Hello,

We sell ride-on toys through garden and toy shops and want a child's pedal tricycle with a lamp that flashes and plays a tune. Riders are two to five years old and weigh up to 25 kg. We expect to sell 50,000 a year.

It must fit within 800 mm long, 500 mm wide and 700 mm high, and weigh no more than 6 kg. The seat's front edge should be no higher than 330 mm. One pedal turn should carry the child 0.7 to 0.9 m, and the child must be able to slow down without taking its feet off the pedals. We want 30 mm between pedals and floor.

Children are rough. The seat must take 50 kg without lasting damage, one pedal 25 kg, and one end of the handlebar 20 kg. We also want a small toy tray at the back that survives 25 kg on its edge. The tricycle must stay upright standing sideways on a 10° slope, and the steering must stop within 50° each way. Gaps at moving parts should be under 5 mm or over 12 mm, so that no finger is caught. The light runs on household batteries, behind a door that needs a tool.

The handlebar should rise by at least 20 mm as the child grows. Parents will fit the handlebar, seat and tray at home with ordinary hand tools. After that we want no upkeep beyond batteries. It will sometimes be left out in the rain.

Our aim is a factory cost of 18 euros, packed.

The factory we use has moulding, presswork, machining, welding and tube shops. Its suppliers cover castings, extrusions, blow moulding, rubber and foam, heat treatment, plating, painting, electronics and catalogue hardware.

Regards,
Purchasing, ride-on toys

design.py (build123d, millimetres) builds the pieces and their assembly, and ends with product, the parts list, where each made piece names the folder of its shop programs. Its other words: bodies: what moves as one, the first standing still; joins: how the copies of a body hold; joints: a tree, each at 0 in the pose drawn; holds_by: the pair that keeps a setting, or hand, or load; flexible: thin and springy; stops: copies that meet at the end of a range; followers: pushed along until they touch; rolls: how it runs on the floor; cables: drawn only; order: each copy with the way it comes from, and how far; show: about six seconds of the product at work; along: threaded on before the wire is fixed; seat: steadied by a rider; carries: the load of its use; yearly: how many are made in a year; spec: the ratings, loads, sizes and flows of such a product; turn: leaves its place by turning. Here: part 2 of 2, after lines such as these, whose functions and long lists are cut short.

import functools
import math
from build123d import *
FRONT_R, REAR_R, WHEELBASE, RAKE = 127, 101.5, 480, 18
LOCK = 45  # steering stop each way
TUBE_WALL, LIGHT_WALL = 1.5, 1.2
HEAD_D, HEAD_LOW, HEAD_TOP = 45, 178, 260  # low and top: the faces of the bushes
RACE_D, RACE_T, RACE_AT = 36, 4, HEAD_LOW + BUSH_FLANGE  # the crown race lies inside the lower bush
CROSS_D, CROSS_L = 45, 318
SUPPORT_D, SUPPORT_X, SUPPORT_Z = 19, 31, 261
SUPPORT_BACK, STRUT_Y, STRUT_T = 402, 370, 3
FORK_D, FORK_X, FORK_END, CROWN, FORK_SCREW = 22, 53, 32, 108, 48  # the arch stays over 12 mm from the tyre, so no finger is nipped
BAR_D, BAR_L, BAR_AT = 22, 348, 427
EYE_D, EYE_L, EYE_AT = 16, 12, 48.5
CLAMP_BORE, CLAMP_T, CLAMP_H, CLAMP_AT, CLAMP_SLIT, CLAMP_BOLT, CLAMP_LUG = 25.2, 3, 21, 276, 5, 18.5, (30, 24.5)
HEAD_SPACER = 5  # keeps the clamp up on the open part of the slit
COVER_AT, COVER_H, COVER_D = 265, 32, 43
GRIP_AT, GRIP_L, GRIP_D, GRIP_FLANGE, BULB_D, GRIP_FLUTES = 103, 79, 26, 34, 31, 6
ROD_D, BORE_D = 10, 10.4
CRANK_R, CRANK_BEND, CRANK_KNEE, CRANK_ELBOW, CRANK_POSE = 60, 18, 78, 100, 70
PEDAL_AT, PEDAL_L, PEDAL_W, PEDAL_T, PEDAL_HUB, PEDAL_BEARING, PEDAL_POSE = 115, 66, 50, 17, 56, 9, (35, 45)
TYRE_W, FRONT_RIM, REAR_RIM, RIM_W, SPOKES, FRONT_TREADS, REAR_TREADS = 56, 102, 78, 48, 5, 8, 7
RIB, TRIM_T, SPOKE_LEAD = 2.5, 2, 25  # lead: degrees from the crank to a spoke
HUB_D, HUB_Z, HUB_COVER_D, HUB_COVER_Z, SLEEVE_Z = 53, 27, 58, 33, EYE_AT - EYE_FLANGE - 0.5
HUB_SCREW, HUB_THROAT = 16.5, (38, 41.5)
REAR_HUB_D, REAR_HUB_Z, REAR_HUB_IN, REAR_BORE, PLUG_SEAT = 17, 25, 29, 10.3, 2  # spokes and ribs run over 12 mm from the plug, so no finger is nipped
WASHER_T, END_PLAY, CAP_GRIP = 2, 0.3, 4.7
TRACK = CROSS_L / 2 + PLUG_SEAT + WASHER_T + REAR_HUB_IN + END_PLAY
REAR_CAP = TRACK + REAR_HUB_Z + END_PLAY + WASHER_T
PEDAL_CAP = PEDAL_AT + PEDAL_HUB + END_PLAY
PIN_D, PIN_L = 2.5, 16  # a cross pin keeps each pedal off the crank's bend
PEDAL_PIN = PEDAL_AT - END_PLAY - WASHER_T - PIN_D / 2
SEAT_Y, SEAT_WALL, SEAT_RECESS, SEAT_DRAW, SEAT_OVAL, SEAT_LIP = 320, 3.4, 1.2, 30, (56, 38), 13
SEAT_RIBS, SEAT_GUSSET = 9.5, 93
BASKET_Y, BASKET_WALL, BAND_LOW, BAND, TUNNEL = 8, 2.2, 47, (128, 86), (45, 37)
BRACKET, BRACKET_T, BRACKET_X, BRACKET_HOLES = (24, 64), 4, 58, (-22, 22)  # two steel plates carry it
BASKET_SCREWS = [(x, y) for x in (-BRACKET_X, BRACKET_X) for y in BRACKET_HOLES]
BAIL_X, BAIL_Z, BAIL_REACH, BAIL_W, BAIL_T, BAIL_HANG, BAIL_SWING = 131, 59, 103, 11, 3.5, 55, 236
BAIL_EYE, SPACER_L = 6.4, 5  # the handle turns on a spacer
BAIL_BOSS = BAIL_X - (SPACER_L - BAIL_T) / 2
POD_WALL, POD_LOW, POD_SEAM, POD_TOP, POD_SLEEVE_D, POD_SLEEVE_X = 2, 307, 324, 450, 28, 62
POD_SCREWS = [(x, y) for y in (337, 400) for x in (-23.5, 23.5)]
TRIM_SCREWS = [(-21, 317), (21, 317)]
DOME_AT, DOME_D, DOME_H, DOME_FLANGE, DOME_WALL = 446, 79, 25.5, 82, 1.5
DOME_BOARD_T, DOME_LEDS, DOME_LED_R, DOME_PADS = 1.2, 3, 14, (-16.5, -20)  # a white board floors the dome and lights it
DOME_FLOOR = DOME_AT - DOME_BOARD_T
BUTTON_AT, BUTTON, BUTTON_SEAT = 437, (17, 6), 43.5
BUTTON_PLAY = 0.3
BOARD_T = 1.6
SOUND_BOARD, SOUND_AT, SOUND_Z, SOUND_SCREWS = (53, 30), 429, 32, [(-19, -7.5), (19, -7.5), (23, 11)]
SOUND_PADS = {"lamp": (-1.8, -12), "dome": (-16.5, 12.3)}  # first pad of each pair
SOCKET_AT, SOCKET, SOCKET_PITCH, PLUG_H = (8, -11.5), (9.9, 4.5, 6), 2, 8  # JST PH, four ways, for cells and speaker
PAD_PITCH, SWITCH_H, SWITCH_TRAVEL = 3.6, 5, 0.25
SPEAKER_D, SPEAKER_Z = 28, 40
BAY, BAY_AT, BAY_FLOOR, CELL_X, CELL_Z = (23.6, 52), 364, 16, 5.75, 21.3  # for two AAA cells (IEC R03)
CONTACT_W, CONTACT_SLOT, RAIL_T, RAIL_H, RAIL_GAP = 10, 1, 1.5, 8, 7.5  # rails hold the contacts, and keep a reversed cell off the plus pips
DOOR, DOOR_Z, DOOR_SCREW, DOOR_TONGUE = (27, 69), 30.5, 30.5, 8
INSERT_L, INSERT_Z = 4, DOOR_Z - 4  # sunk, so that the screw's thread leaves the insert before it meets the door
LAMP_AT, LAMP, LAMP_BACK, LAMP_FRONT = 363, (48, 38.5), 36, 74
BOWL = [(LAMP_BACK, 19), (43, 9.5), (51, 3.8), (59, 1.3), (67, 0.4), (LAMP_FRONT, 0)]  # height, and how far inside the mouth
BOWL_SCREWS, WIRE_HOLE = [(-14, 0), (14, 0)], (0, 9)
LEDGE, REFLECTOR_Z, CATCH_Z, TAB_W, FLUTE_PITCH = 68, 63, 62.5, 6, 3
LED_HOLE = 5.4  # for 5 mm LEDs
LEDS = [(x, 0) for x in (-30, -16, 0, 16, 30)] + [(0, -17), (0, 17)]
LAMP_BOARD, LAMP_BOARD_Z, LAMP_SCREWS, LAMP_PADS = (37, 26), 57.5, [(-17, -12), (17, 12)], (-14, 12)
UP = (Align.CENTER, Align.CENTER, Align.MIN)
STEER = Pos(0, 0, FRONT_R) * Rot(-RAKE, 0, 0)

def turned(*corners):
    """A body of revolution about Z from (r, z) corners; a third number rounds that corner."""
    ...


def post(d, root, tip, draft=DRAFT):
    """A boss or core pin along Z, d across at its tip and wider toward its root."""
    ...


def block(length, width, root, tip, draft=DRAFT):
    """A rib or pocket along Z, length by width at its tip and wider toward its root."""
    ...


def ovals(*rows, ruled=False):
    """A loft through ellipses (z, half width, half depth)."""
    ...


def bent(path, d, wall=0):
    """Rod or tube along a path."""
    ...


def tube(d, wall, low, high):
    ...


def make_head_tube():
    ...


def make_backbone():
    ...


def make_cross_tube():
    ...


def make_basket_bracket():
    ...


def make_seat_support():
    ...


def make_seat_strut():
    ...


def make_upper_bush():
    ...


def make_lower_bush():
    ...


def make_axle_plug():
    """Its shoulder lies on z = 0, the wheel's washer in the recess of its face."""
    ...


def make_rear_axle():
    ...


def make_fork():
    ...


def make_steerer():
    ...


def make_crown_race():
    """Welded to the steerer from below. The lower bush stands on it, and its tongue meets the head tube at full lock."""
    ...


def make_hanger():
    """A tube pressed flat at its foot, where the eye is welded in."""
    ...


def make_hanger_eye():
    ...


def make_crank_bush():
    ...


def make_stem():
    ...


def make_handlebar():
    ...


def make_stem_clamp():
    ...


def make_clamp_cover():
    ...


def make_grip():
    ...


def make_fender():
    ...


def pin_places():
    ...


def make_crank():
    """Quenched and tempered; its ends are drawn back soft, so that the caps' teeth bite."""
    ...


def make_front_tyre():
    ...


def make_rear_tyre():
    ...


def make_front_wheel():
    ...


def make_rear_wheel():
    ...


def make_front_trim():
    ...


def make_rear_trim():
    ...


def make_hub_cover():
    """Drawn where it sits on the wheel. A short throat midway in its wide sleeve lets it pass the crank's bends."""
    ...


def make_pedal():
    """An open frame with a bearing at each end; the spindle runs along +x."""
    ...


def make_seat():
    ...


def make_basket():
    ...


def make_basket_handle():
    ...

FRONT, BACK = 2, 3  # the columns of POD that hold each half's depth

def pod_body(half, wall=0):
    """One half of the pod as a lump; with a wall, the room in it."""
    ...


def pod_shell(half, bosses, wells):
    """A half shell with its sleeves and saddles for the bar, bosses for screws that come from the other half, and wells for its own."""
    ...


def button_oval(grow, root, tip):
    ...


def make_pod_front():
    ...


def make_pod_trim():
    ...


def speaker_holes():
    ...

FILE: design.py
def make_pod_back():
    with BuildPart() as back:
        add(pod_shell(BACK, TRIM_SCREWS, POD_SCREWS))
        with BuildPart():
            with Locations((0, BAY_AT)):
                add(block(BAY[0] + 3.6, BAY[1] + 3.6, 45, BAY_FLOOR - 1.8))
                add(block(DOOR[0] + 4, DOOR[1] + 4, 45, DOOR_Z - 1.8))
                with Locations((0, DOOR_SCREW)):
                    add(post(8, DOOR_Z, INSERT_Z - INSERT_L - 2.5))
            with Locations((0, BAR_AT)):
                add(post(SPEAKER_D + 3.6, 60, SPEAKER_Z - 3))
            add(pod_body(BACK, POD_WALL / 2), mode=Mode.INTERSECT)
        with Locations((0, BAY_AT)):
            add(block(*BAY, 45, BAY_FLOOR), mode=Mode.SUBTRACT)
            add(block(DOOR[0] + 0.4, DOOR[1] + 0.4, 45, DOOR_Z), mode=Mode.SUBTRACT)
            with Locations((0, DOOR_SCREW)):
                add(post(4.4, DOOR_Z + 1, INSERT_Z), mode=Mode.SUBTRACT)
                add(post(4, INSERT_Z, INSERT_Z - INSERT_L - 1, 0), mode=Mode.SUBTRACT)
            with Locations((0, 2.8 - DOOR[1] / 2, DOOR_Z)):  # the slot for the door's tongue
                Box(DOOR_TONGUE + 0.6, 6, 4, mode=Mode.SUBTRACT)
            rail, side = BAY[1] / 2 - CONTACT_SLOT - RAIL_T / 2, CELL_X + RAIL_GAP / 2
            for x, width in ((0, 2 * CELL_X - RAIL_GAP), (side + 1.5, 3), (-side - 1.5, 3)):
                with Locations((x, -rail), (x, rail)):
                    add(block(width, RAIL_T - 0.2, BAY_FLOOR, BAY_FLOOR + RAIL_H))
            with Locations((0, BAY[1] / 2 - 0.5)):  # a web parts plus from minus
                add(block(1, 2, BAY_FLOOR, BAY_FLOOR + RAIL_H))
            with Locations(*[(x, s * (BAY[1] - CONTACT_SLOT) / 2, BAY_FLOOR) for x in (-CELL_X, CELL_X) for s in (-1, 1)]):  # for the contacts' tags
                Box(3.4, CONTACT_SLOT, 6, align=(Align.CENTER, Align.CENTER, Align.MAX), mode=Mode.SUBTRACT)
        with Locations((0, BAR_AT)):
            add(post(SPEAKER_D + 0.2, SPEAKER_Z - 4, SPEAKER_Z), mode=Mode.SUBTRACT)
        add(Pos(0, BAR_AT) * post(SPEAKER_D - 4, SPEAKER_Z - 1, 60) & pod_body(BACK, POD_WALL + 0.1), mode=Mode.SUBTRACT)
        with Locations(*speaker_holes()):
            add(post(3, SPEAKER_Z, 60, 0), mode=Mode.SUBTRACT)
    return back.part


def make_battery_door():
    with BuildPart() as door:
        with BuildSketch():
            RectangleRounded(*DOOR, 1)
            with Locations((0, DOOR_SCREW)):  # M3: the screw is run through it, and then hangs in it by its waist
                Circle(3 / 2, mode=Mode.SUBTRACT)
        extrude(amount=POD_WALL)
        with BuildSketch(Plane.YZ), Locations((-DOOR[1] / 2, 0)):  # a tongue hooks under the shell
            Polygon((0, 0), (-0.05, -1.9), (-2.3, -1.9), (-2.25, -3.4), (1.5, -3.4), (1.7, 0), align=None)
        extrude(amount=DOOR_TONGUE / 2, both=True)
        with Locations((0, -12), (0, 12)):  # ribs keep the cells down
            add(block(BAY[0] - 3, 1.2, 0, CELL_Z + 5.5 - DOOR_Z))
    return door.part


def make_button():
    """Drawn lying on the switch's plunger, with play under its ears."""
    proud, foot, board = Pos(0, 0, 0.8), BUTTON_SEAT - BUTTON_PLAY - 1.5, SOUND_Z + BOARD_T
    with BuildPart() as button:
        add(button_oval(0, foot, 65) & proud * pod_body(FRONT))
        with BuildSketch(Plane.XY.offset(foot)), Locations((0, BUTTON_AT)):
            Rectangle(2 * BUTTON[0] + 4.5, 6)
        extrude(amount=1.5)
        add(button_oval(-1.5, foot - 0.5, 65) & proud * pod_body(FRONT, POD_WALL), mode=Mode.SUBTRACT)
        add(Pos(0, BUTTON_AT) * post(2.4, 65, board + SWITCH_H, 1) & pod_body(FRONT))
    return button.part


def make_dome():
    r, t = DOME_D / 2, DOME_WALL
    with BuildPart() as dome:
        with BuildSketch(Plane.XZ):
            with BuildLine():
                Polyline((r, t), (DOME_FLANGE / 2, t), (DOME_FLANGE / 2, 0), (r - t, 0))
                TangentArc((0, DOME_H), (r, t), tangent=(1, 0))
                TangentArc((0, DOME_H - t), (r - t, 0), tangent=(1, 0))
                Line((0, DOME_H), (0, DOME_H - t))
            make_face()
        revolve(axis=Axis.Z)
    return dome.part


def make_dome_board():
    with BuildPart() as board:
        Cylinder(DOME_FLANGE / 2, DOME_BOARD_T, align=UP)
    return board.part


def lamp_ovals(*rows, ruled=False):
    """A loft through ellipses (z, how far inside the lamp's mouth)."""
    return ovals(*[(z, LAMP[0] - e, LAMP[1] - e) for z, e in rows], ruled=ruled)


def tab_places():
    """The lens's four catches: x points outward from the lamp's mouth."""
    return [Rot(0, 0, 90 * k) * Pos(LAMP[k % 2], 0, 0) for k in range(4)]


def make_lamp_bowl():
    with BuildPart() as bowl:
        add(lamp_ovals(*BOWL))
        add(lamp_ovals((LAMP_BACK + 2, 19.2), (44.5, 11), (52, 6), (60, 3.8), (LEDGE, 3.2)), mode=Mode.SUBTRACT)
        add(lamp_ovals((LEDGE, 2), (LAMP_FRONT, 1.85)), mode=Mode.SUBTRACT)
        with Locations(*tab_places()):  # windows whose upper edges the catches hook under
            with Locations((-4.7, 0)):
                add(block(4, TAB_W + 1, LEDGE, CATCH_Z - 1), mode=Mode.SUBTRACT)
            with Locations((-2, 0)):
                add(block(8, TAB_W + 1, LAMP_BACK, CATCH_Z), mode=Mode.SUBTRACT)
        with Locations(*[(x, y, LAMP_BACK) for x, y in BOWL_SCREWS]):
            Cylinder(3.8 / 2, 6, mode=Mode.SUBTRACT)
        with Locations((*WIRE_HOLE, LAMP_BACK)):
            Cylinder(3.5, 6, mode=Mode.SUBTRACT)
    return bowl.part


def make_reflector():
    t = 1.5
    with BuildPart() as reflector:
        add(lamp_ovals((REFLECTOR_Z - t, 11), (LEDGE, 5), ruled=True))
        add(lamp_ovals((LEDGE, 2.15), (LEDGE + t, 2.16)))
        add(lamp_ovals((REFLECTOR_Z, 11.6), (LEDGE + t, 5.6)), mode=Mode.SUBTRACT)
        with Locations(*LAMP_SCREWS):
            add(post(5.6, REFLECTOR_Z - 1, LAMP_BOARD_Z + BOARD_T))
            add(post(5.4, REFLECTOR_Z - 1, REFLECTOR_Z + 6))
            add(post(2.1, LAMP_BOARD_Z, REFLECTOR_Z + 4.8), mode=Mode.SUBTRACT)
        with Locations(*[(x, y, REFLECTOR_Z) for x, y in LEDS]):
            Cylinder(LED_HOLE / 2, 3 * t, mode=Mode.SUBTRACT)
        with Locations(*tab_places()), Locations((-1.4, 0, LEDGE)):
            Box(6.4, TAB_W + 1, 3 * t, mode=Mode.SUBTRACT)
    return reflector.part


def barb_window():
    """The notch in the lens's rim through which the mould forms a catch's barb."""
    return Pos(-1.95, 0) * block(2, TAB_W, LAMP_FRONT + 3, CATCH_Z - 0.3, 1)


def make_lens():
    foot, inner, face = LEDGE + 1.5, LAMP_FRONT, LAMP_FRONT + 2
    with BuildPart() as lens:
        add(lamp_ovals((foot, 2.1), (face - 1.2, 2.2), (face, 3.6), ruled=True))
        with Locations(*[(x * FLUTE_PITCH, 0, face + 2.8) for x in range(-14, 15)]):  # flutes outside and inside cross to a grid
            Cylinder(3, 2 * LAMP[1], rotation=(90, 0, 0), mode=Mode.SUBTRACT)
        with BuildPart(mode=Mode.SUBTRACT):
            add(lamp_ovals((foot, 3.7), (inner, 3.9)))
            with Locations(*[(0, y * FLUTE_PITCH, inner - 2.8) for y in range(-11, 12)]):
                Cylinder(3, 2 * LAMP[0], rotation=(0, 90, 0))
            add(lamp_ovals((foot, 3.7), (face, 4.2)), mode=Mode.INTERSECT)
        with BuildPart(mode=Mode.PRIVATE) as tab:
            with BuildSketch(Plane.XZ):
                Polygon((-4.4, face - 1), (-2.9, face - 1), (-2.9, CATCH_Z - 0.3), (-2.1, CATCH_Z - 0.3), (-2.1, CATCH_Z - 0.8), (-3.3, CATCH_Z - 3), (-4, CATCH_Z - 3), align=None)
            extrude(amount=TAB_W, both=True)
            add(block(10, TAB_W - 0.4, face, CATCH_Z - 3, 1), mode=Mode.INTERSECT)
        with Locations(*tab_places()):
            add(tab.part)
            add(barb_window(), mode=Mode.SUBTRACT)
    return lens.part


def make_lamp_board():
    with BuildPart() as board:
        with BuildSketch():
            Ellipse(*LAMP_BOARD)
            with Locations(*LAMP_SCREWS):
                Circle(3.2 / 2, mode=Mode.SUBTRACT)
        extrude(amount=BOARD_T)
    return board.part


def make_sound_board():
    with BuildPart() as board:
        with BuildSketch():
            Rectangle(*SOUND_BOARD)
            with Locations(*SOUND_SCREWS):
                Circle(3.2 / 2, mode=Mode.SUBTRACT)
        extrude(amount=BOARD_T)
    return board.part


# ---- Bought parts

def pan_screw(d, length, head, high, point):
    with BuildPart() as screw:
        add(turned((0, -length), (0.1 * d if point else 0.38 * d, -length), (d / 2, -length + (0.8 if point else 0.12) * d), (d / 2, 0), (head / 2, 0), (head / 2, high, high / 2), (0, high)))
        with Locations((0, 0, high)), PolarLocations(0, 2, angular_range=180):
            Box(0.55 * head, 0.2 * d, high, mode=Mode.SUBTRACT)
    return screw.part


def tapping_screw(d, length):
    return pan_screw(d, length, 1.9 * d, 0.83 * d, True)


def hexagon(flats, high):
    with BuildPart() as head:
        with BuildSketch():
            RegularPolygon(flats / 2, 6, major_radius=False)
        extrude(amount=high)
    return head.part


def lock_nut(d, flats, body, high):
    with BuildPart() as nut:
        add(hexagon(flats, body))
        add(turned((0, body), (0.47 * flats, body), (0.4 * flats, high), (0, high)))
        Cylinder(d / 2, 3 * high, mode=Mode.SUBTRACT)
    return nut.part


def make_clamp_screw():
    with BuildPart() as screw:
        add(turned((0, -30), (2.4, -30), (3, -29.4), (3, 0), (5, 0), (5, 5.4), (4.5, 6), (0, 6)))
        with Locations((0, 0, 2.7)):
            add(hexagon(5, 4), mode=Mode.SUBTRACT)
    return screw.part


def make_seat_bolt():
    with BuildPart() as bolt:
        add(turned((0, -35), (2.4, -35), (3, -34.4), (3, -5), (2.65, -5), (2.65, 0), (8.5, 0), (8.5, 0.8), (4, 2.5, 10), (0, 2.5)))
        add(hexagon(4, 3), mode=Mode.SUBTRACT)
    return bolt.part


def make_door_screw():
    with BuildPart() as screw:
        add(pan_screw(3, 10, 5.6, 2.4, False))
        add(tube(4, 0.9, -6, 0), mode=Mode.SUBTRACT)  # the waist
    return screw.part


def make_cap_spring():
    with BuildPart() as spring:
        add(turned((9.35, 0), (9.35, 0.3), (ROD_D / 2 - 0.08, 1.65), (ROD_D / 2 - 0.08, 1.3), (9.05, 0)))
        with PolarLocations(6, 6):  # six teeth bite the rod
            Box(3.2, 1.4, 6, mode=Mode.SUBTRACT)
    return spring.part


def make_cap_dome():
    return turned((9.35, 0), (9.75, 0), (9.75, 4.6, 2.5), (3, 7.4, 12), (0, 7.4), (0, 7), (2.9, 7, 11.6), (9.35, 4.3, 2.1))


def make_tube_plug():
    """Its fins are drawn as fitted."""
    r = SUPPORT_D / 2 - TUBE_WALL
    fins = [corner for z in (-9, -6, -3) for corner in ((r - 1.2, z - 1), (r + 0.04, z - 0.6), (r + 0.04, z), (r - 1.2, z))]
    return turned((r - 2.6, -11.5), (r - 1.2, -11.5), *fins, (r - 1.2, 0), (SUPPORT_D / 2, 0), (SUPPORT_D / 2, 3, 2), (0, 3), (0, 0.5), (r - 2.6, 0.5))


def make_pedal_pin():
    with BuildPart() as pin:
        add(tube(PIN_D, 0.5, -PIN_L / 2, PIN_L / 2))
        Box(0.3, PIN_D, PIN_L, align=(Align.CENTER, Align.MAX, Align.CENTER), mode=Mode.SUBTRACT)
    return pin.part


def make_cell():
    return turned((0, 0), (5.15, 0, 0.4), (5.15, 43.1, 0.4), (1.85, 43.1), (1.85, 44.3), (0, 44.3))


def contact(pips, springs):
    """A plate on the bay's end wall (y = 0); its tags pass the floor (z = 0) and are folded over under it."""
    high, places = CELL_Z - BAY_FLOOR, pips + springs
    with BuildPart() as plate:
        with Locations((0, 0.25, 0)):
            Box(max(places) - min(places) + CONTACT_W, 0.5, 10, align=UP)
        with BuildSketch(*[Plane.YZ.offset(x) for x in places]):
            Polygon((0, 0), (0, -2.3), (4, -2.8), (4, -2.3), (0.5, -1.8), (0.5, 0), align=None)
        extrude(amount=1.5, both=True)
        for x in pips:
            with Locations((x, 1.25, high)):
                Cylinder(1.6, 1.5, rotation=(90, 0, 0))
        for x in springs:
            with Locations(Location((x, 0.4, high), (-90, 0, 0))):
                add(bent(Edge.make_helix(1.75, 5.25, 3.2, angle=-15), 0.6))
    return plate.part


def make_lead_socket():
    length, width, high = SOCKET
    with BuildPart() as socket:
        Box(*SOCKET, align=UP)
        with Locations((0, 0, 1.2)):
            Box(length - 1, width - 1, high, align=UP, mode=Mode.SUBTRACT)
    return socket.part


def make_lead_plug():
    length, width, high = SOCKET
    with BuildPart() as plug:
        add(block(length - 1, width - 1, 1.2, high, 0))
        add(block(length, width, high, PLUG_H, 0))
    return plug.part


def make_speaker():
    r = SPEAKER_D / 2
    with BuildPart() as speaker:
        add(turned((0, -5), (6.75, -5), (6.75, -3.1), (11.4, -3.1), (r - 2.3, -1.1), (r, -1.1), (r, 0), (r - 2, 0), (r - 2, -0.6), (5, -1.8), (0, -0.8)))
        with Locations((0, -9, -3.4)):
            Box(6, 3.6, 0.6)  # terminals
    return speaker.part


def make_switch_body():
    with BuildPart() as body:
        Box(6, 6, 3.5, align=UP)
        with GridLocations(0, 4.5, 1, 2):
            Box(9, 0.7, 0.3, align=UP)
        with Locations((0, 0, 3.5)):
            Cylinder(1.85, 2.6, mode=Mode.SUBTRACT)
    return body.part


def make_switch_plunger():
    return post(3.5, 2.7, SWITCH_H, 0)


# ---- Assembly

SIDES = (-1, 1)  # first the side toward -x
CRANK = Pos(0, 0, FRONT_R) * Rot(180 - CRANK_POSE, 0, 0)
HUB = CRANK * Rot(0, 90, 0) * Rot(0, 0, 90)
WHEEL = HUB * Rot(0, 0, SPOKE_LEAD)
FACES = (Rot(180, 0, 0), Rot(0, 0, 0))
SPINDLES = [(CRANK * Pos(0, -s * CRANK_R, 0)).position for s in SIDES]
REAR = Pos(0, WHEELBASE, REAR_R)
SEAT_AT = Pos(0, SEAT_Y, SUPPORT_Z + SUPPORT_D / 2 + SEAT_RIBS)
BASKET_AT = REAR * Pos(0, BASKET_Y, CROSS_D / 2)
POD_FRONT, POD_BACK = STEER * Rot(90, 0, 0), STEER * Rot(90, 180, 0)
LAMP_ON, SOUND_ON = POD_FRONT * Pos(0, LAMP_AT, 0), POD_FRONT * Pos(0, SOUND_AT, SOUND_Z)

SOCKET_ON, DOOR_ON = SOUND_ON * Pos(*SOCKET_AT, 0) * Rot(180, 0, 0), POD_BACK * Pos(0, BAY_AT, DOOR_Z)
SWITCH_ON = POD_FRONT * Pos(0, BUTTON_AT, SOUND_Z + BOARD_T)
BAY_TOP, BAY_LOW = POD_BACK * Pos(0, BAY_AT + BAY[1] / 2, BAY_FLOOR) * Rot(0, 0, 180), POD_BACK * Pos(0, BAY_AT - BAY[1] / 2, BAY_FLOOR)


def out(side, x):
    """On the x axis at one side, with z pointing outward."""
    return Location((side * x, 0, 0), (0, 90 * side, 0))


if __name__ == "__main__":
    trim, rear_trim, cover, pedal, grip = make_front_trim(), make_rear_trim(), make_hub_cover(), make_pedal(), make_grip()
    rear_wheel, rear_tyre, plug, hanger, bush = make_rear_wheel(), make_rear_tyre(), make_axle_plug(), make_hanger(), make_crank_bush()
    small, short, long, washer = tapping_screw(2.9, 9.5), tapping_screw(3.5, 9.5), tapping_screw(3.5, 13), tube(20, 4.75, 0, WASHER_T)
    nut_m6, cap_spring, cap_dome, cell = lock_nut(6, 10, 5.2, 7), make_cap_spring(), make_cap_dome(), make_cell()
    caps = [REAR * out(s, REAR_CAP) for s in SIDES] + [Pos(at) * out(s, PEDAL_CAP) for s, at in zip(SIDES, SPINDLES)]
    pivots = [BASKET_AT * Pos(0, 0, BAIL_Z) * out(s, BAIL_BOSS) for s in SIDES]
    feet = [BASKET_AT * Pos(x, y, BRACKET_T + BASKET_WALL) for x, y in BASKET_SCREWS]
    assembly = Compound(children=[
        STEER * make_head_tube(),  # Head tube-1
        Pos() * make_backbone(),  # Backbone-1
        REAR * make_cross_tube(),  # Cross tube-1
        *[BASKET_AT * Pos(s * BRACKET_X, 0, 0) * make_basket_bracket() for s in SIDES],  # Basket bracket
        Pos() * make_seat_support(),  # Seat support-1
        Pos(0, STRUT_Y, SUPPORT_Z) * Rot(90, 0, 0) * make_seat_strut(),  # Seat strut-1
        *[Pos(s * SUPPORT_X, SUPPORT_BACK, SUPPORT_Z) * Rot(-90, 0, 0) * make_tube_plug() for s in SIDES],  # Tube plug
        STEER * Pos(0, 0, HEAD_LOW) * make_lower_bush(),  # Lower bush-1
        STEER * Pos(0, 0, HEAD_TOP) * Rot(0, 180, 0) * make_upper_bush(),  # Upper bush-1
        *[REAR * out(s, CROSS_L / 2) * Rot(180, 0, 0) * plug for s in SIDES],  # Axle plug
        REAR * make_rear_axle(),  # Rear axle-1
        *[REAR * out(s, x) * washer for x in (CROSS_L / 2 + PLUG_SEAT, REAR_CAP - WASHER_T) for s in SIDES],  # Axle washer
        *[REAR * out(s, TRACK) * rear_wheel for s in SIDES],  # Rear wheel
        *[REAR * out(1, s * TRACK) * rear_tyre for s in SIDES],  # Rear tyre
        *[REAR * out(s, TRACK + RIM_W / 2 - TRIM_T) * rear_trim for s in SIDES],  # Rear trim
        *[at * cap_spring for at in caps],  # Cap spring
        *[at * cap_dome for at in caps],  # Cap dome
        *[CRANK * Pos(at) * make_pedal_pin() for at in pin_places()],  # Pedal pin
        *[Pos(at) * out(s, PEDAL_PIN + PIN_D / 2) * washer for s, at in zip(SIDES, SPINDLES)],  # Pedal washer
        SEAT_AT * make_seat(),  # Seat-1
        *[SEAT_AT * Pos(s * SUPPORT_X, 0, -SEAT_RECESS) * make_seat_bolt() for s in SIDES],  # Seat bolt
        *[Pos(s * SUPPORT_X, SEAT_Y, SUPPORT_Z - SUPPORT_D / 2) * Rot(180, 0, 0) * nut_m6 for s in SIDES],  # Seat nut
        BASKET_AT * make_basket(),  # Basket-1
        *[at * tube(15, 4.85, 0, 1) for at in feet],  # Basket washer
        *[at * Pos(0, 0, 1) * pan_screw(5, 8, 9.5, 3.7, False) for at in feet],  # Basket screw
        BASKET_AT * Pos(0, 0, BAIL_Z) * Rot(-BAIL_HANG, 0, 0) * make_basket_handle(),  # Basket handle-1
        *[at * tube(6, 1.4, 0, SPACER_L) for at in pivots],  # Handle spacer
        *[at * Pos(0, 0, SPACER_L) * tube(9, 2.9, 0, 0.8) for at in pivots],  # Handle washer
        *[at * Pos(0, 0, SPACER_L + 0.8) * tapping_screw(2.9, 13) for at in pivots],  # Handle screw
        STEER * make_fork(),  # Fork-1
        STEER * make_steerer(),  # Steerer-1
        STEER * Pos(0, 0, RACE_AT) * make_crown_race(),  # Crown race-1
        STEER * make_fender(),  # Fender-1
        *[STEER * Pos(s * FORK_X, 0, 0) * hanger for s in SIDES],  # Hanger
        *[STEER * out(s, EYE_AT) * make_hanger_eye() for s in SIDES],  # Hanger eye
        *[STEER * out(s, EYE_AT) * bush for s in SIDES],  # Crank bush
        *[STEER * Pos(s * FORK_X, -FORK_D / 2, FORK_SCREW) * Rot(90, 0, 0) * pan_screw(5, 30, 9.5, 3.7, False) for s in SIDES],  # Hanger screw
        *[STEER * Pos(s * FORK_X, FORK_D / 2, FORK_SCREW) * Rot(-90, 0, 0) * lock_nut(5, 8, 4.7, 6.2) for s in SIDES],  # Hanger nut
        CRANK * make_crank(),  # Crank-1
        WHEEL * make_front_wheel(),  # Front wheel-1
        WHEEL * make_front_tyre(),  # Front tyre-1
        *[WHEEL * face * Pos(0, 0, RIM_W / 2 - TRIM_T) * trim for face in FACES],  # Front trim
        *[HUB * face * cover for face in FACES],  # Hub cover
        *[HUB * face * Pos(0, s * HUB_SCREW, HUB_Z + 2) * long for face in FACES for s in SIDES],  # Hub screw
        *[Pos(at) * Rot(-tilt, 0, 90 - 90 * s) * Pos(PEDAL_AT, 0, 0) * pedal for s, at, tilt in zip(SIDES, SPINDLES, PEDAL_POSE)],  # Pedal
        STEER * Pos(0, 0, CLAMP_AT - CLAMP_H / 2) * tube(31, 2.8, -HEAD_SPACER, 0),  # Headset spacer-1
        STEER * Pos(0, 0, CLAMP_AT) * make_stem_clamp(),  # Stem clamp-1
        STEER * Pos(0, CLAMP_BOLT, CLAMP_AT) * out(1, CLAMP_LUG[0] / 2) * make_clamp_screw(),  # Clamp screw-1
        STEER * Pos(0, 0, COVER_AT) * make_clamp_cover(),  # Clamp cover-1
        STEER * make_stem(),  # Stem-1
        STEER * Pos(0, 0, BAR_AT) * make_handlebar(),  # Handlebar-1
        *[STEER * Pos(s * GRIP_AT, 0, BAR_AT) * Rot(0, 0, 90 - 90 * s) * grip for s in SIDES],  # Grip
        POD_FRONT * make_pod_front(),  # Pod front-1
        POD_FRONT * make_pod_trim(),  # Pod trim-1
        POD_BACK * make_pod_back(),  # Pod back-1
        *[POD_BACK * Pos(x, y, POD_WALL) * long for x, y in POD_SCREWS],  # Pod screw
        *[POD_FRONT * Pos(x, y, POD_WALL) * long for x, y in TRIM_SCREWS],  # Trim screw
        STEER * Pos(0, 0, DOME_AT) * make_dome(),  # Dome-1
        STEER * Pos(0, 0, DOME_FLOOR) * make_dome_board(),  # Dome board-1
        POD_FRONT * make_button(),  # Button-1
        SOUND_ON * make_sound_board(),  # Sound board-1
        *[SOUND_ON * Pos(x, y, 0) * Rot(180, 0, 0) * small for x, y in SOUND_SCREWS],  # Sound board screw
        SOCKET_ON * make_lead_socket(),  # Lead socket-1
        SOCKET_ON * make_lead_plug(),  # Lead plug-1
        SWITCH_ON * make_switch_body(),  # Switch body-1
        SWITCH_ON * make_switch_plunger(),  # Switch plunger-1
        POD_BACK * Pos(0, BAR_AT, SPEAKER_Z) * make_speaker(),  # Speaker-1
        BAY_TOP * Pos(CELL_X, 0, 0) * contact([0], []),  # Plus contact-1
        BAY_TOP * Pos(-CELL_X, 0, 0) * contact([], [0]),  # Minus contact-1
        BAY_LOW * contact([CELL_X], [-CELL_X]),  # Bridge contact-1
        *[end * Pos(CELL_X, 46.3, CELL_Z - BAY_FLOOR) * Rot(90, 0, 0) * cell for end in (BAY_TOP, BAY_LOW)],  # Cell
        POD_BACK * Pos(0, BAY_AT + DOOR_SCREW, INSERT_Z) * tube(4, 0.5, -INSERT_L, 0),  # Door insert-1
        DOOR_ON * make_battery_door(),  # Battery door-1
        DOOR_ON * Pos(0, DOOR_SCREW, POD_WALL) * make_door_screw(),  # Door screw-1
        LAMP_ON * make_lamp_bowl(),  # Lamp bowl-1
        *[LAMP_ON * Pos(x, y, LAMP_BACK + 2) * short for x, y in BOWL_SCREWS],  # Bowl screw
        LAMP_ON * make_reflector(),  # Reflector-1
        LAMP_ON * Pos(0, 0, LAMP_BOARD_Z) * make_lamp_board(),  # Lamp board-1
        *[LAMP_ON * Pos(x, y, LAMP_BOARD_Z) * Rot(180, 0, 0) * small for x, y in LAMP_SCREWS],  # Lamp board screw
        LAMP_ON * make_lens(),  # Lens-1
    ])


def point(place, x=0, y=0, z=0):
    return [round(v, 3) for v in (place * Pos(x, y, z)).position]


def way(place, x, y, z):
    return [round(v, 5) for v in (place * Pos(x, y, z)).position - place.position]


def copies(name, count=2, first=1):
    return [f"{name}-{k}" for k in range(first, first + count)]


def made(name, material, finish):
    return {name: {"folder": name.lower().replace(" ", "_"), "material": material, "finish": finish}}


def put(names, source, travel):
    return {"put": names.split(", "), "from": source, "travel": travel}


def both(name, travel, first=1):
    """A pair that comes from the two sides."""
    return [put(copy, [s, 0, 0], travel) for s, copy in zip(SIDES, copies(name, 2, first))]


def threaded(name):
    return [{"put": [copy], "along": "Crank-1"} for copy in copies(name)]


def lead(colour, *stops):
    """A wire inside the pod, through (x, y, z, direction) in the front shell's coordinates."""
    return {"d": 1, "finish": f"{colour} plastic", "through": [["steering", point(POD_FRONT, x, y, z), way(POD_FRONT, *to)] for x, y, z, to in stops]}


def pad(name, k):
    return SOUND_PADS[name][0] + k * PAD_PITCH, SOUND_AT + SOUND_PADS[name][1], SOUND_Z


def to_plug(colour, k, *stops):
    """A lead from the back shell to way k of the plug. All four pass one side of the stem, with a slack loop, so that the shells open like a book."""
    x, y = SOCKET_AT[0] + (k - 1.5) * SOCKET_PITCH, SOUND_AT + SOCKET_AT[1]
    return lead(colour, *stops, (14.5, 406 + 1.5 * k, 0, FORE), (12 + 1.2 * k, 378, 17, FORE), (x, y - 7, 19, (0, 1, 0)), (x, y, SOUND_Z - PLUG_H, FORE))


BLUE, BLACK, STEEL = "#08a6f0 paint", "black plastic", "mild steel S235"
RISE, SINK, AHEAD, ASTERN = way(STEER, 0, 0, 1), way(STEER, 0, 0, -1), way(STEER, 0, -1, 0), way(STEER, 0, 1, 0)
TOP, X = [0, 0, 1], [1, 0, 0]
FORE, AFT = (0, 0, 1), (0, 0, -1)
AXLE_CAP, TACT = "push-on axle cap 10 mm, domed, steel", "tactile switch 6 x 6 x 5, surface mount, 1.6 N"
CONTACT = {"material": "spring steel", "finish": "nickel", "flexible": True, "set": True, "grams": 0.6}
TAG_Y, TAG_Z = BAY_AT + BAY[1] / 2 - 3, 2.6 - BAY_FLOOR

product = {
    "name": "Child's tricycle with lamp pod",
    "yearly": 50000,
    "pieces": {
        **{k: v for name in ("Head tube", "Backbone", "Cross tube", "Seat support", "Fork", "Steerer", "Crown race", "Stem", "Handlebar", "Basket bracket") for k, v in made(name, STEEL, BLUE).items()},
        **made("Seat strut", STEEL, BLUE), **made("Rear axle", STEEL, "zinc steel"), **made("Hanger", STEEL, "zinc steel"), **made("Hanger eye", STEEL, "zinc steel"),
        **made("Stem clamp", "aluminium 6061-T6", "aluminium"), **made("Crank", "steel C45", "black paint"), **made("Crank bush", "PA6", BLACK),
        **made("Upper bush", "HDPE", BLACK), **made("Lower bush", "PA6", BLACK), **made("Axle plug", "HDPE", BLACK),
        **{k: v for name in ("Front wheel", "Rear wheel", "Hub cover", "Pedal", "Clamp cover", "Seat") for k, v in made(name, "PP", BLACK).items()},
        **made("Front tyre", "foam", "#26262a rubber"), **made("Rear tyre", "foam", "#26262a rubber"), **made("Grip", "TPE", "black rubber"),
        **made("Front trim", "PP", "white plastic"), **made("Rear trim", "PP", "white plastic"),
        **made("Basket", "PP", "#08a6f0 plastic"), **made("Basket handle", "PP", "#c4d420 plastic"),
        **{k: v for name in ("Pod front", "Pod back", "Battery door", "Button") for k, v in made(name, "ABS", BLACK).items()},
        **{k: v for name in ("Fender", "Pod trim", "Lamp bowl", "Reflector") for k, v in made(name, "ABS", "chrome").items()},
        **made("Lens", "PC", "clear"), **made("Dome", "PC", "clear"), **made("Lamp board", "FR4", "white"), **made("Dome board", "FR4", "white"), **made("Sound board", "FR4", "green"),
        "Axle washer": {"bought": "ISO7089 M10"}, "Pedal washer": {"bought": "ISO7089 M10"},
        "Tube plug": {"bought": "ribbed insert for 19 x 1.5 round tube", "material": "HDPE", "finish": BLACK, "grams": 1.4},
        "Cap spring": {"bought": AXLE_CAP, "material": "spring steel", "finish": "zinc steel", "flexible": True, "grams": 0.41},
        "Pedal pin": {"bought": "slotted spring pin ISO 8752 2.5 x 16, heavy duty, 4.38 kN", "material": "spring steel", "finish": "blackened steel", "flexible": True, "grams": 0.37},
        "Handle spacer": {"bought": "round spacer M3 x 5, bore 3.2, outside 6, nylon", "material": "pa6", "finish": "white plastic", "grams": 0.115},
        "Handle washer": {"bought": "plastic washer M3, 3.2 x 9 x 0.8, wide, nylon", "material": "pa66", "finish": "white plastic", "grams": 0.05},
        "Cap dome": {"bought": AXLE_CAP, "material": "zinc steel", "finish": "blackened steel", "grams": 1.87},
        "Seat bolt": {"bought": "furniture connector bolt M6 x 35, head 17, 4 mm hex socket, zinc steel", "material": "zinc steel", "finish": "zinc steel", "grams": 9.6,
                      "threads": [{"male": True, "d": 6, "pitch": 1, "from": [0, 0, -35], "to": [0, 0, -5]}]},
        "Door screw": {"bought": "captive pan head screw M3 x 10, waisted, 4 mm of thread, zinc steel", "material": "zinc steel", "finish": "zinc steel", "grams": 0.8,
                       "threads": [{"male": True, "d": 3, "pitch": 0.5, "from": [0, 0, -10], "to": [0, 0, -6]}]},
        "Door insert": {"bought": "INSERT M3x4"},
        "Basket washer": {"bought": "large or penny washer ISO7093 M5, 15 x 1, zinc steel", "material": "mild steel", "finish": "zinc steel", "grams": 1.21},
        "Headset spacer": {"bought": "headset spacer 1 inch, 25.4 x 31 x 5, aluminium", "material": "aluminium", "finish": "aluminium", "grams": 3.4},
        "Lead socket": {"bought": "JST PH header B4B-PH-K, 4 ways, 2 A", "material": "pa66", "finish": "white plastic", "grams": 0.25},
        "Lead plug": {"bought": "JST PH plug PHR-4 with crimped leads, 4 ways, 2 A", "material": "pa66", "finish": "white plastic", "grams": 0.3},
        "Seat nut": {"bought": "ISO7040 M6"}, "Clamp screw": {"bought": "ISO4762 M6x30"},
        "Hanger screw": {"bought": "ISO7045 M5x30"}, "Hanger nut": {"bought": "ISO7040 M5"}, "Basket screw": {"bought": "ISO7045 M5x8"},
        **{name: {"bought": "TAPPING 3.5x13"} for name in ("Hub screw", "Pod screw", "Trim screw")},
        **{name: {"bought": "TAPPING 2.9x9.5"} for name in ("Sound board screw", "Lamp board screw")},
        "Bowl screw": {"bought": "TAPPING 3.5x9.5"}, "Handle screw": {"bought": "TAPPING 2.9x13"}, "Cell": {"bought": "CELL AAA"},
        "Plus contact": {"bought": "AAA battery contact plate, plus", **CONTACT},
        "Minus contact": {"bought": "AAA battery spring contact, minus", **CONTACT},
        "Bridge contact": {"bought": "AAA battery spring contact, double", **CONTACT},
        "Speaker": {"bought": "mylar toy speaker 28 x 5 mm, 8 ohm, 0.5 W", "material": "zinc steel", "finish": "zinc steel", "grams": 5},
        "Switch body": {"bought": TACT, "material": "pa6", "finish": BLACK, "grams": 0.25},
        "Switch plunger": {"bought": TACT, "material": "pom", "finish": "grey plastic", "grams": 0.034}},
    "bodies": {  # the rear axle and the thrust washers are free to turn, but are listed with what carries them
        "frame": ["Backbone-1"],
        "steering": [*[f"{name}-1" for name in ("Fork", "Steerer", "Crown race", "Fender", "Headset spacer", "Stem clamp", "Clamp screw", "Clamp cover", "Stem", "Handlebar", "Pod front", "Pod trim",
                                                "Pod back", "Dome", "Sound board", "Switch body", "Speaker", "Plus contact", "Minus contact", "Bridge contact", "Battery door",
                                                "Door insert", "Door screw", "Dome board", "Lead socket", "Lead plug", "Lamp bowl", "Reflector", "Lamp board", "Lens")],
                     *copies("Pod screw", 4), *copies("Sound board screw", 3),
                     *[c for name in ("Hanger", "Hanger eye", "Crank bush", "Hanger screw", "Hanger nut", "Grip", "Trim screw", "Cell", "Bowl screw",
                                      "Lamp board screw") for c in copies(name)]],
        "front wheel": ["Crank-1", "Front wheel-1", "Front tyre-1", *copies("Front trim"), *copies("Hub cover"), *copies("Hub screw", 4),
                        *copies("Pedal pin"), *copies("Pedal washer"), *copies("Cap spring", 2, 3), *copies("Cap dome", 2, 3)],
        **{f"pedal {k}": [f"Pedal-{k}"] for k in (1, 2)},
        **{f"rear wheel {k}": [f"Rear wheel-{k}", f"Rear tyre-{k}", f"Rear trim-{k}"] for k in (1, 2)},
        "basket handle": ["Basket handle-1"],
        "button": ["Button-1"],
        "plunger": ["Switch plunger-1"]},
    "joins": [
        *[[a, b, "weld"] for a, b in (("Backbone-1", "Head tube-1"), ("Backbone-1", "Cross tube-1"), ("Seat support-1", "Backbone-1"),  # MIG
                                      ("Seat strut-1", "Backbone-1"), ("Seat support-1", "Seat strut-1"), ("Steerer-1", "Fork-1"), ("Stem-1", "Handlebar-1"),
                                      ("Crown race-1", "Steerer-1"))],
        *[[f"{a}-{k}", b.format(k), "weld"] for k in (1, 2) for a, b in (("Basket bracket", "Cross tube-1"), ("Hanger eye", "Hanger-{}"))],
        ["Upper bush-1", "Head tube-1", "press"], ["Lower bush-1", "Head tube-1", "press"],
        ["Front tyre-1", "Front wheel-1", "press"],
        *[[f"{a}-{k}", b.format(k), "press"] for k in (1, 2) for a, b in (
            ("Axle plug", "Cross tube-1"), ("Tube plug", "Seat support-1"), ("Rear tyre", "Rear wheel-{}"), ("Rear trim", "Rear wheel-{}"), ("Front trim", "Front wheel-1"),
            ("Crank bush", "Hanger eye-{}"), ("Grip", "Handlebar-1"), ("Cap spring", "Rear axle-1"))],
        *[[cap, "Crank-1", "press"] for cap in copies("Cap spring", 2, 3) + copies("Pedal pin")],
        # With the clamp slack the stem turns, and rises 27 mm to its least insertion; it is listed as set
        ["Stem clamp-1", "Steerer-1", "clamp"], ["Steerer-1", "Stem-1", "clamp"], ["Clamp cover-1", "Stem clamp-1", "rests"],
        *[[f"{name} contact-1", "Pod back-1", "stake"] for name in ("Plus", "Minus", "Bridge")],  # by their folded tags
        ["Door insert-1", "Pod back-1", "press"], ["Lead socket-1", "Sound board-1", "solder"], ["Lead plug-1", "Lead socket-1", "press"],
        ["Speaker-1", "Pod back-1", "glue"], ["Switch body-1", "Sound board-1", "solder"], ["Lens-1", "Lamp bowl-1", "snap"]],

    "joints": [
        {"name": "steer", "type": "hinge", "on": "frame", "moves": "steering", "at": point(STEER, z=(HEAD_LOW + HEAD_TOP) / 2), "axis": RISE, "range": [-LOCK, LOCK], "holds_by": "hand"},
        {"name": "crank", "type": "hinge", "on": "steering", "moves": "front wheel", "at": point(STEER), "axis": X},
        *[{"name": f"pedal {k}", "type": "hinge", "on": "front wheel", "moves": f"pedal {k}", "at": point(Pos(at), s * (PEDAL_AT + PEDAL_HUB / 2)), "axis": X}
          for k, s, at in zip((1, 2), SIDES, SPINDLES)],
        *[{"name": f"rear wheel {k}", "type": "hinge", "on": "frame", "moves": f"rear wheel {k}", "at": point(REAR, s * TRACK), "axis": X} for k, s in zip((1, 2), SIDES)],
        {"name": "basket handle", "type": "hinge", "on": "frame", "moves": "basket handle", "at": point(BASKET_AT, z=BAIL_Z), "axis": X, "range": [0, BAIL_SWING], "holds_by": "hand"},
        {"name": "button", "type": "slide", "on": "steering", "moves": "button", "at": point(SWITCH_ON, z=SWITCH_H), "axis": ASTERN, "range": [-BUTTON_PLAY, SWITCH_TRAVEL]},
        {"name": "switch", "type": "slide", "on": "steering", "moves": "plunger", "at": point(SWITCH_ON, z=SWITCH_H), "axis": ASTERN, "range": [0, SWITCH_TRAVEL]}],
    "followers": [{"joint": "switch", "between": ["Switch plunger-1", "Button-1"], "toward": -1}],
    "stops": [{"joint": "steer", "at": s * LOCK, "between": ["Crown race-1", "Head tube-1"]} for s in SIDES] + [
        {"joint": "button", "at": -BUTTON_PLAY, "between": ["Button-1", "Pod front-1"]},
        {"joint": "basket handle", "at": 0, "between": ["Basket handle-1", "Basket-1"]}, {"joint": "basket handle", "at": BAIL_SWING, "between": ["Basket handle-1", "Backbone-1"]}],
    "rolls": {"along": [0, -1, 0], "wheels": [["crank", "Front tyre-1"], ["rear wheel 1", "Rear tyre-1"], ["rear wheel 2", "Rear tyre-2"]], "driven_by": "crank"},
    "cables": [
        *[to_plug(colour, k, (s * CELL_X, TAG_Y, TAG_Z, (0, 1, 0)), (7, 399 + 3 * k, -15, X)) for colour, s, k in (("red", 1, 0), ("black", -1, 1))],
        *[to_plug("yellow", k, (s * 1.5, BAR_AT - 9, 3.7 - SPEAKER_Z, FORE)) for s, k in ((-1, 2), (1, 3))],
        *[lead("white", (*pad("dome", k), AFT), (DOME_PADS[0] + k * PAD_PITCH, DOME_FLOOR, -DOME_PADS[1], (0, 1, 0))) for k in (0, 1)],
        *[lead("white", (*pad("lamp", k), AFT), (s, LAMP_AT + 35, 20, (0, -1, 0)), (s, LAMP_AT + WIRE_HOLE[1], LAMP_BACK - 3, FORE), (s, LAMP_AT + WIRE_HOLE[1], LAMP_BACK + 4, FORE),
               (LAMP_PADS[0] + k * PAD_PITCH, LAMP_AT + LAMP_PADS[1], LAMP_BOARD_Z, FORE)) for s, k in ((-1, 0), (1, 1))]],
    "order": [
        put("Backbone-1", TOP, 50), put("Head tube-1", AHEAD, 60), put("Cross tube-1", [0, 1, 0], 60), put("Seat strut-1", TOP, 40), put("Seat support-1", TOP, 40),
        put("Basket bracket-1, Basket bracket-2", TOP, 20), put("Lower bush-1", SINK, 40), put("Upper bush-1", RISE, 30), *both("Axle plug", 30), put("Tube plug-1, Tube plug-2", [0, 1, 0], 20),
        put("Rear axle-1", X, 460), *both("Axle washer", 70),
        *[step for k, s in zip((1, 2), SIDES) for step in (
            {"group": f"rear wheel {k}", "steps": [put(f"Rear wheel-{k}", TOP, 10), put(f"Rear tyre-{k}", [s, 0, 0], 70), put(f"Rear trim-{k}", [s, 0, 0], 20)]},
            put(f"@rear wheel {k}", [s, 0, 0], 80))],
        *both("Axle washer", 20, 3), *[put(f"Cap spring-{k}, Cap dome-{k}", [s, 0, 0], 20) for k, s in zip((1, 2), SIDES)],
        {"group": "fork", "steps": [put("Fork-1", TOP, 10), put("Steerer-1", RISE, 30), put("Crown race-1", RISE, 120), put("Fender-1", RISE, 180)]},
        put("@fork", SINK, 130), put("Headset spacer-1", RISE, 40), put("Stem clamp-1", RISE, 40),
        {"group": "drive", "steps": [
            put("Crank-1", TOP, 10), {"put": ["Front wheel-1"], "along": "Crank-1"}, put("Front tyre-1", X, 240), *threaded("Front trim"), *threaded("Hub cover"),
            put("Hub screw-1, Hub screw-2", [-1, 0, 0], 20), put("Hub screw-3, Hub screw-4", X, 20), *threaded("Crank bush"),
            *[step for k in (1, 2) for step in (
                {"group": f"hanger {k}", "steps": [put(f"Hanger-{k}", TOP, 10), put(f"Hanger eye-{k}", X, 20)]}, {"put": [f"@hanger {k}"], "along": "Crank-1"})],
            put("Pedal pin-1, Pedal pin-2", way(CRANK, 0, 0, 1), 20), *both("Pedal washer", 80), *both("Pedal", 80),
            *[put(f"Cap spring-{k}, Cap dome-{k}", [s, 0, 0], 20) for k, s in zip((3, 4), SIDES)]]},
        put("@drive", SINK, 130), put("Hanger screw-1, Hanger screw-2", AHEAD, 40), put("Hanger nut-1, Hanger nut-2", ASTERN, 20),
        {"group": "handlebar", "steps": [put("Stem-1", TOP, 10), put("Handlebar-1", RISE, 30), put("Clamp cover-1", SINK, 100)]},
        put("@handlebar", RISE, 100), put("Clamp screw-1", X, 40), *both("Grip", 90),
        {"group": "pod front", "steps": [
            put("Pod front-1", TOP, 10), put("Button-1", ASTERN, 70),
            {"group": "sound board", "steps": [put("Sound board-1", TOP, 10), put("Switch body-1, Switch plunger-1", AHEAD, 20), put("Lead socket-1", ASTERN, 20)]},
            put("@sound board", ASTERN, 60), put(", ".join(copies("Sound board screw", 3)), ASTERN, 50),
            put("Lamp bowl-1", AHEAD, 40), put("Bowl screw-1, Bowl screw-2", AHEAD, 50),
            {"group": "reflector", "steps": [put("Reflector-1", TOP, 10), put("Lamp board-1", ASTERN, 20), put("Lamp board screw-1, Lamp board screw-2", ASTERN, 20)]},
            put("@reflector", AHEAD, 30), put("Lens-1", AHEAD, 30),
            {"group": "dome", "steps": [put("Dome board-1", TOP, 10), put("Dome-1", RISE, 20)]}, put("@dome", ASTERN, 60),
            put("Lead plug-1", ASTERN, 40)]},  # the back shell is wired on the bench, and the pod is tried before it goes on
        put("@pod front", AHEAD, 70),
        {"group": "pod back", "steps": [put("Pod back-1", TOP, 10), put("Door insert-1", ASTERN, 20), put("Speaker-1", AHEAD, 50), put("Plus contact-1, Minus contact-1, Bridge contact-1", ASTERN, 30)]},
        put("@pod back", ASTERN, 60), put(", ".join(copies("Pod screw", 4)), ASTERN, 50), put("Pod trim-1", AHEAD, 40), put("Trim screw-1, Trim screw-2", AHEAD, 50),
        put("Cell-1, Cell-2", ASTERN, 30), put("Battery door-1", ASTERN, 20) | {"turn": {"at": point(DOOR_ON, 0, -DOOR[1] / 2, POD_WALL), "axis": way(DOOR_ON, 1, 0, 0), "angle": 35}},
        put("Door screw-1", ASTERN, 20),
        put("Basket-1", [0, 0.6, 0.8], 100), *[put(", ".join(copies(name, 4)), TOP, 90) for name in ("Basket washer", "Basket screw")], put("Basket handle-1", [0, 1, 0], 100),
        *both("Handle spacer", 10), *both("Handle washer", 10), *both("Handle screw", 15),
        put("Seat-1", TOP, 40), put("Seat bolt-1, Seat bolt-2", TOP, 50), put("Seat nut-1, Seat nut-2", [0, 0, -1], 20)],
    "show": [{"move": {"button": SWITCH_TRAVEL}, "seconds": 0.3}, {"move": {"button": 0}, "light": True, "seconds": 0.5}, {"move": {"steer": 35}, "seconds": 0.8},
             {"move": {"steer": -35}, "seconds": 1.2}, {"move": {"steer": 0}, "seconds": 0.7}, {"move": {"crank": 360}, "seconds": 3, "steady": True}],
    "carries": [{"on": ["Seat-1"], "newtons": 500}],
    "seat": "Seat-1",
    "spec": {"volts": 3, "loads": [{"on": "Seat-1", "newtons": 500, "way": [0, 0, -1], "at": point(SEAT_AT, z=-SEAT_RECESS)}]}}
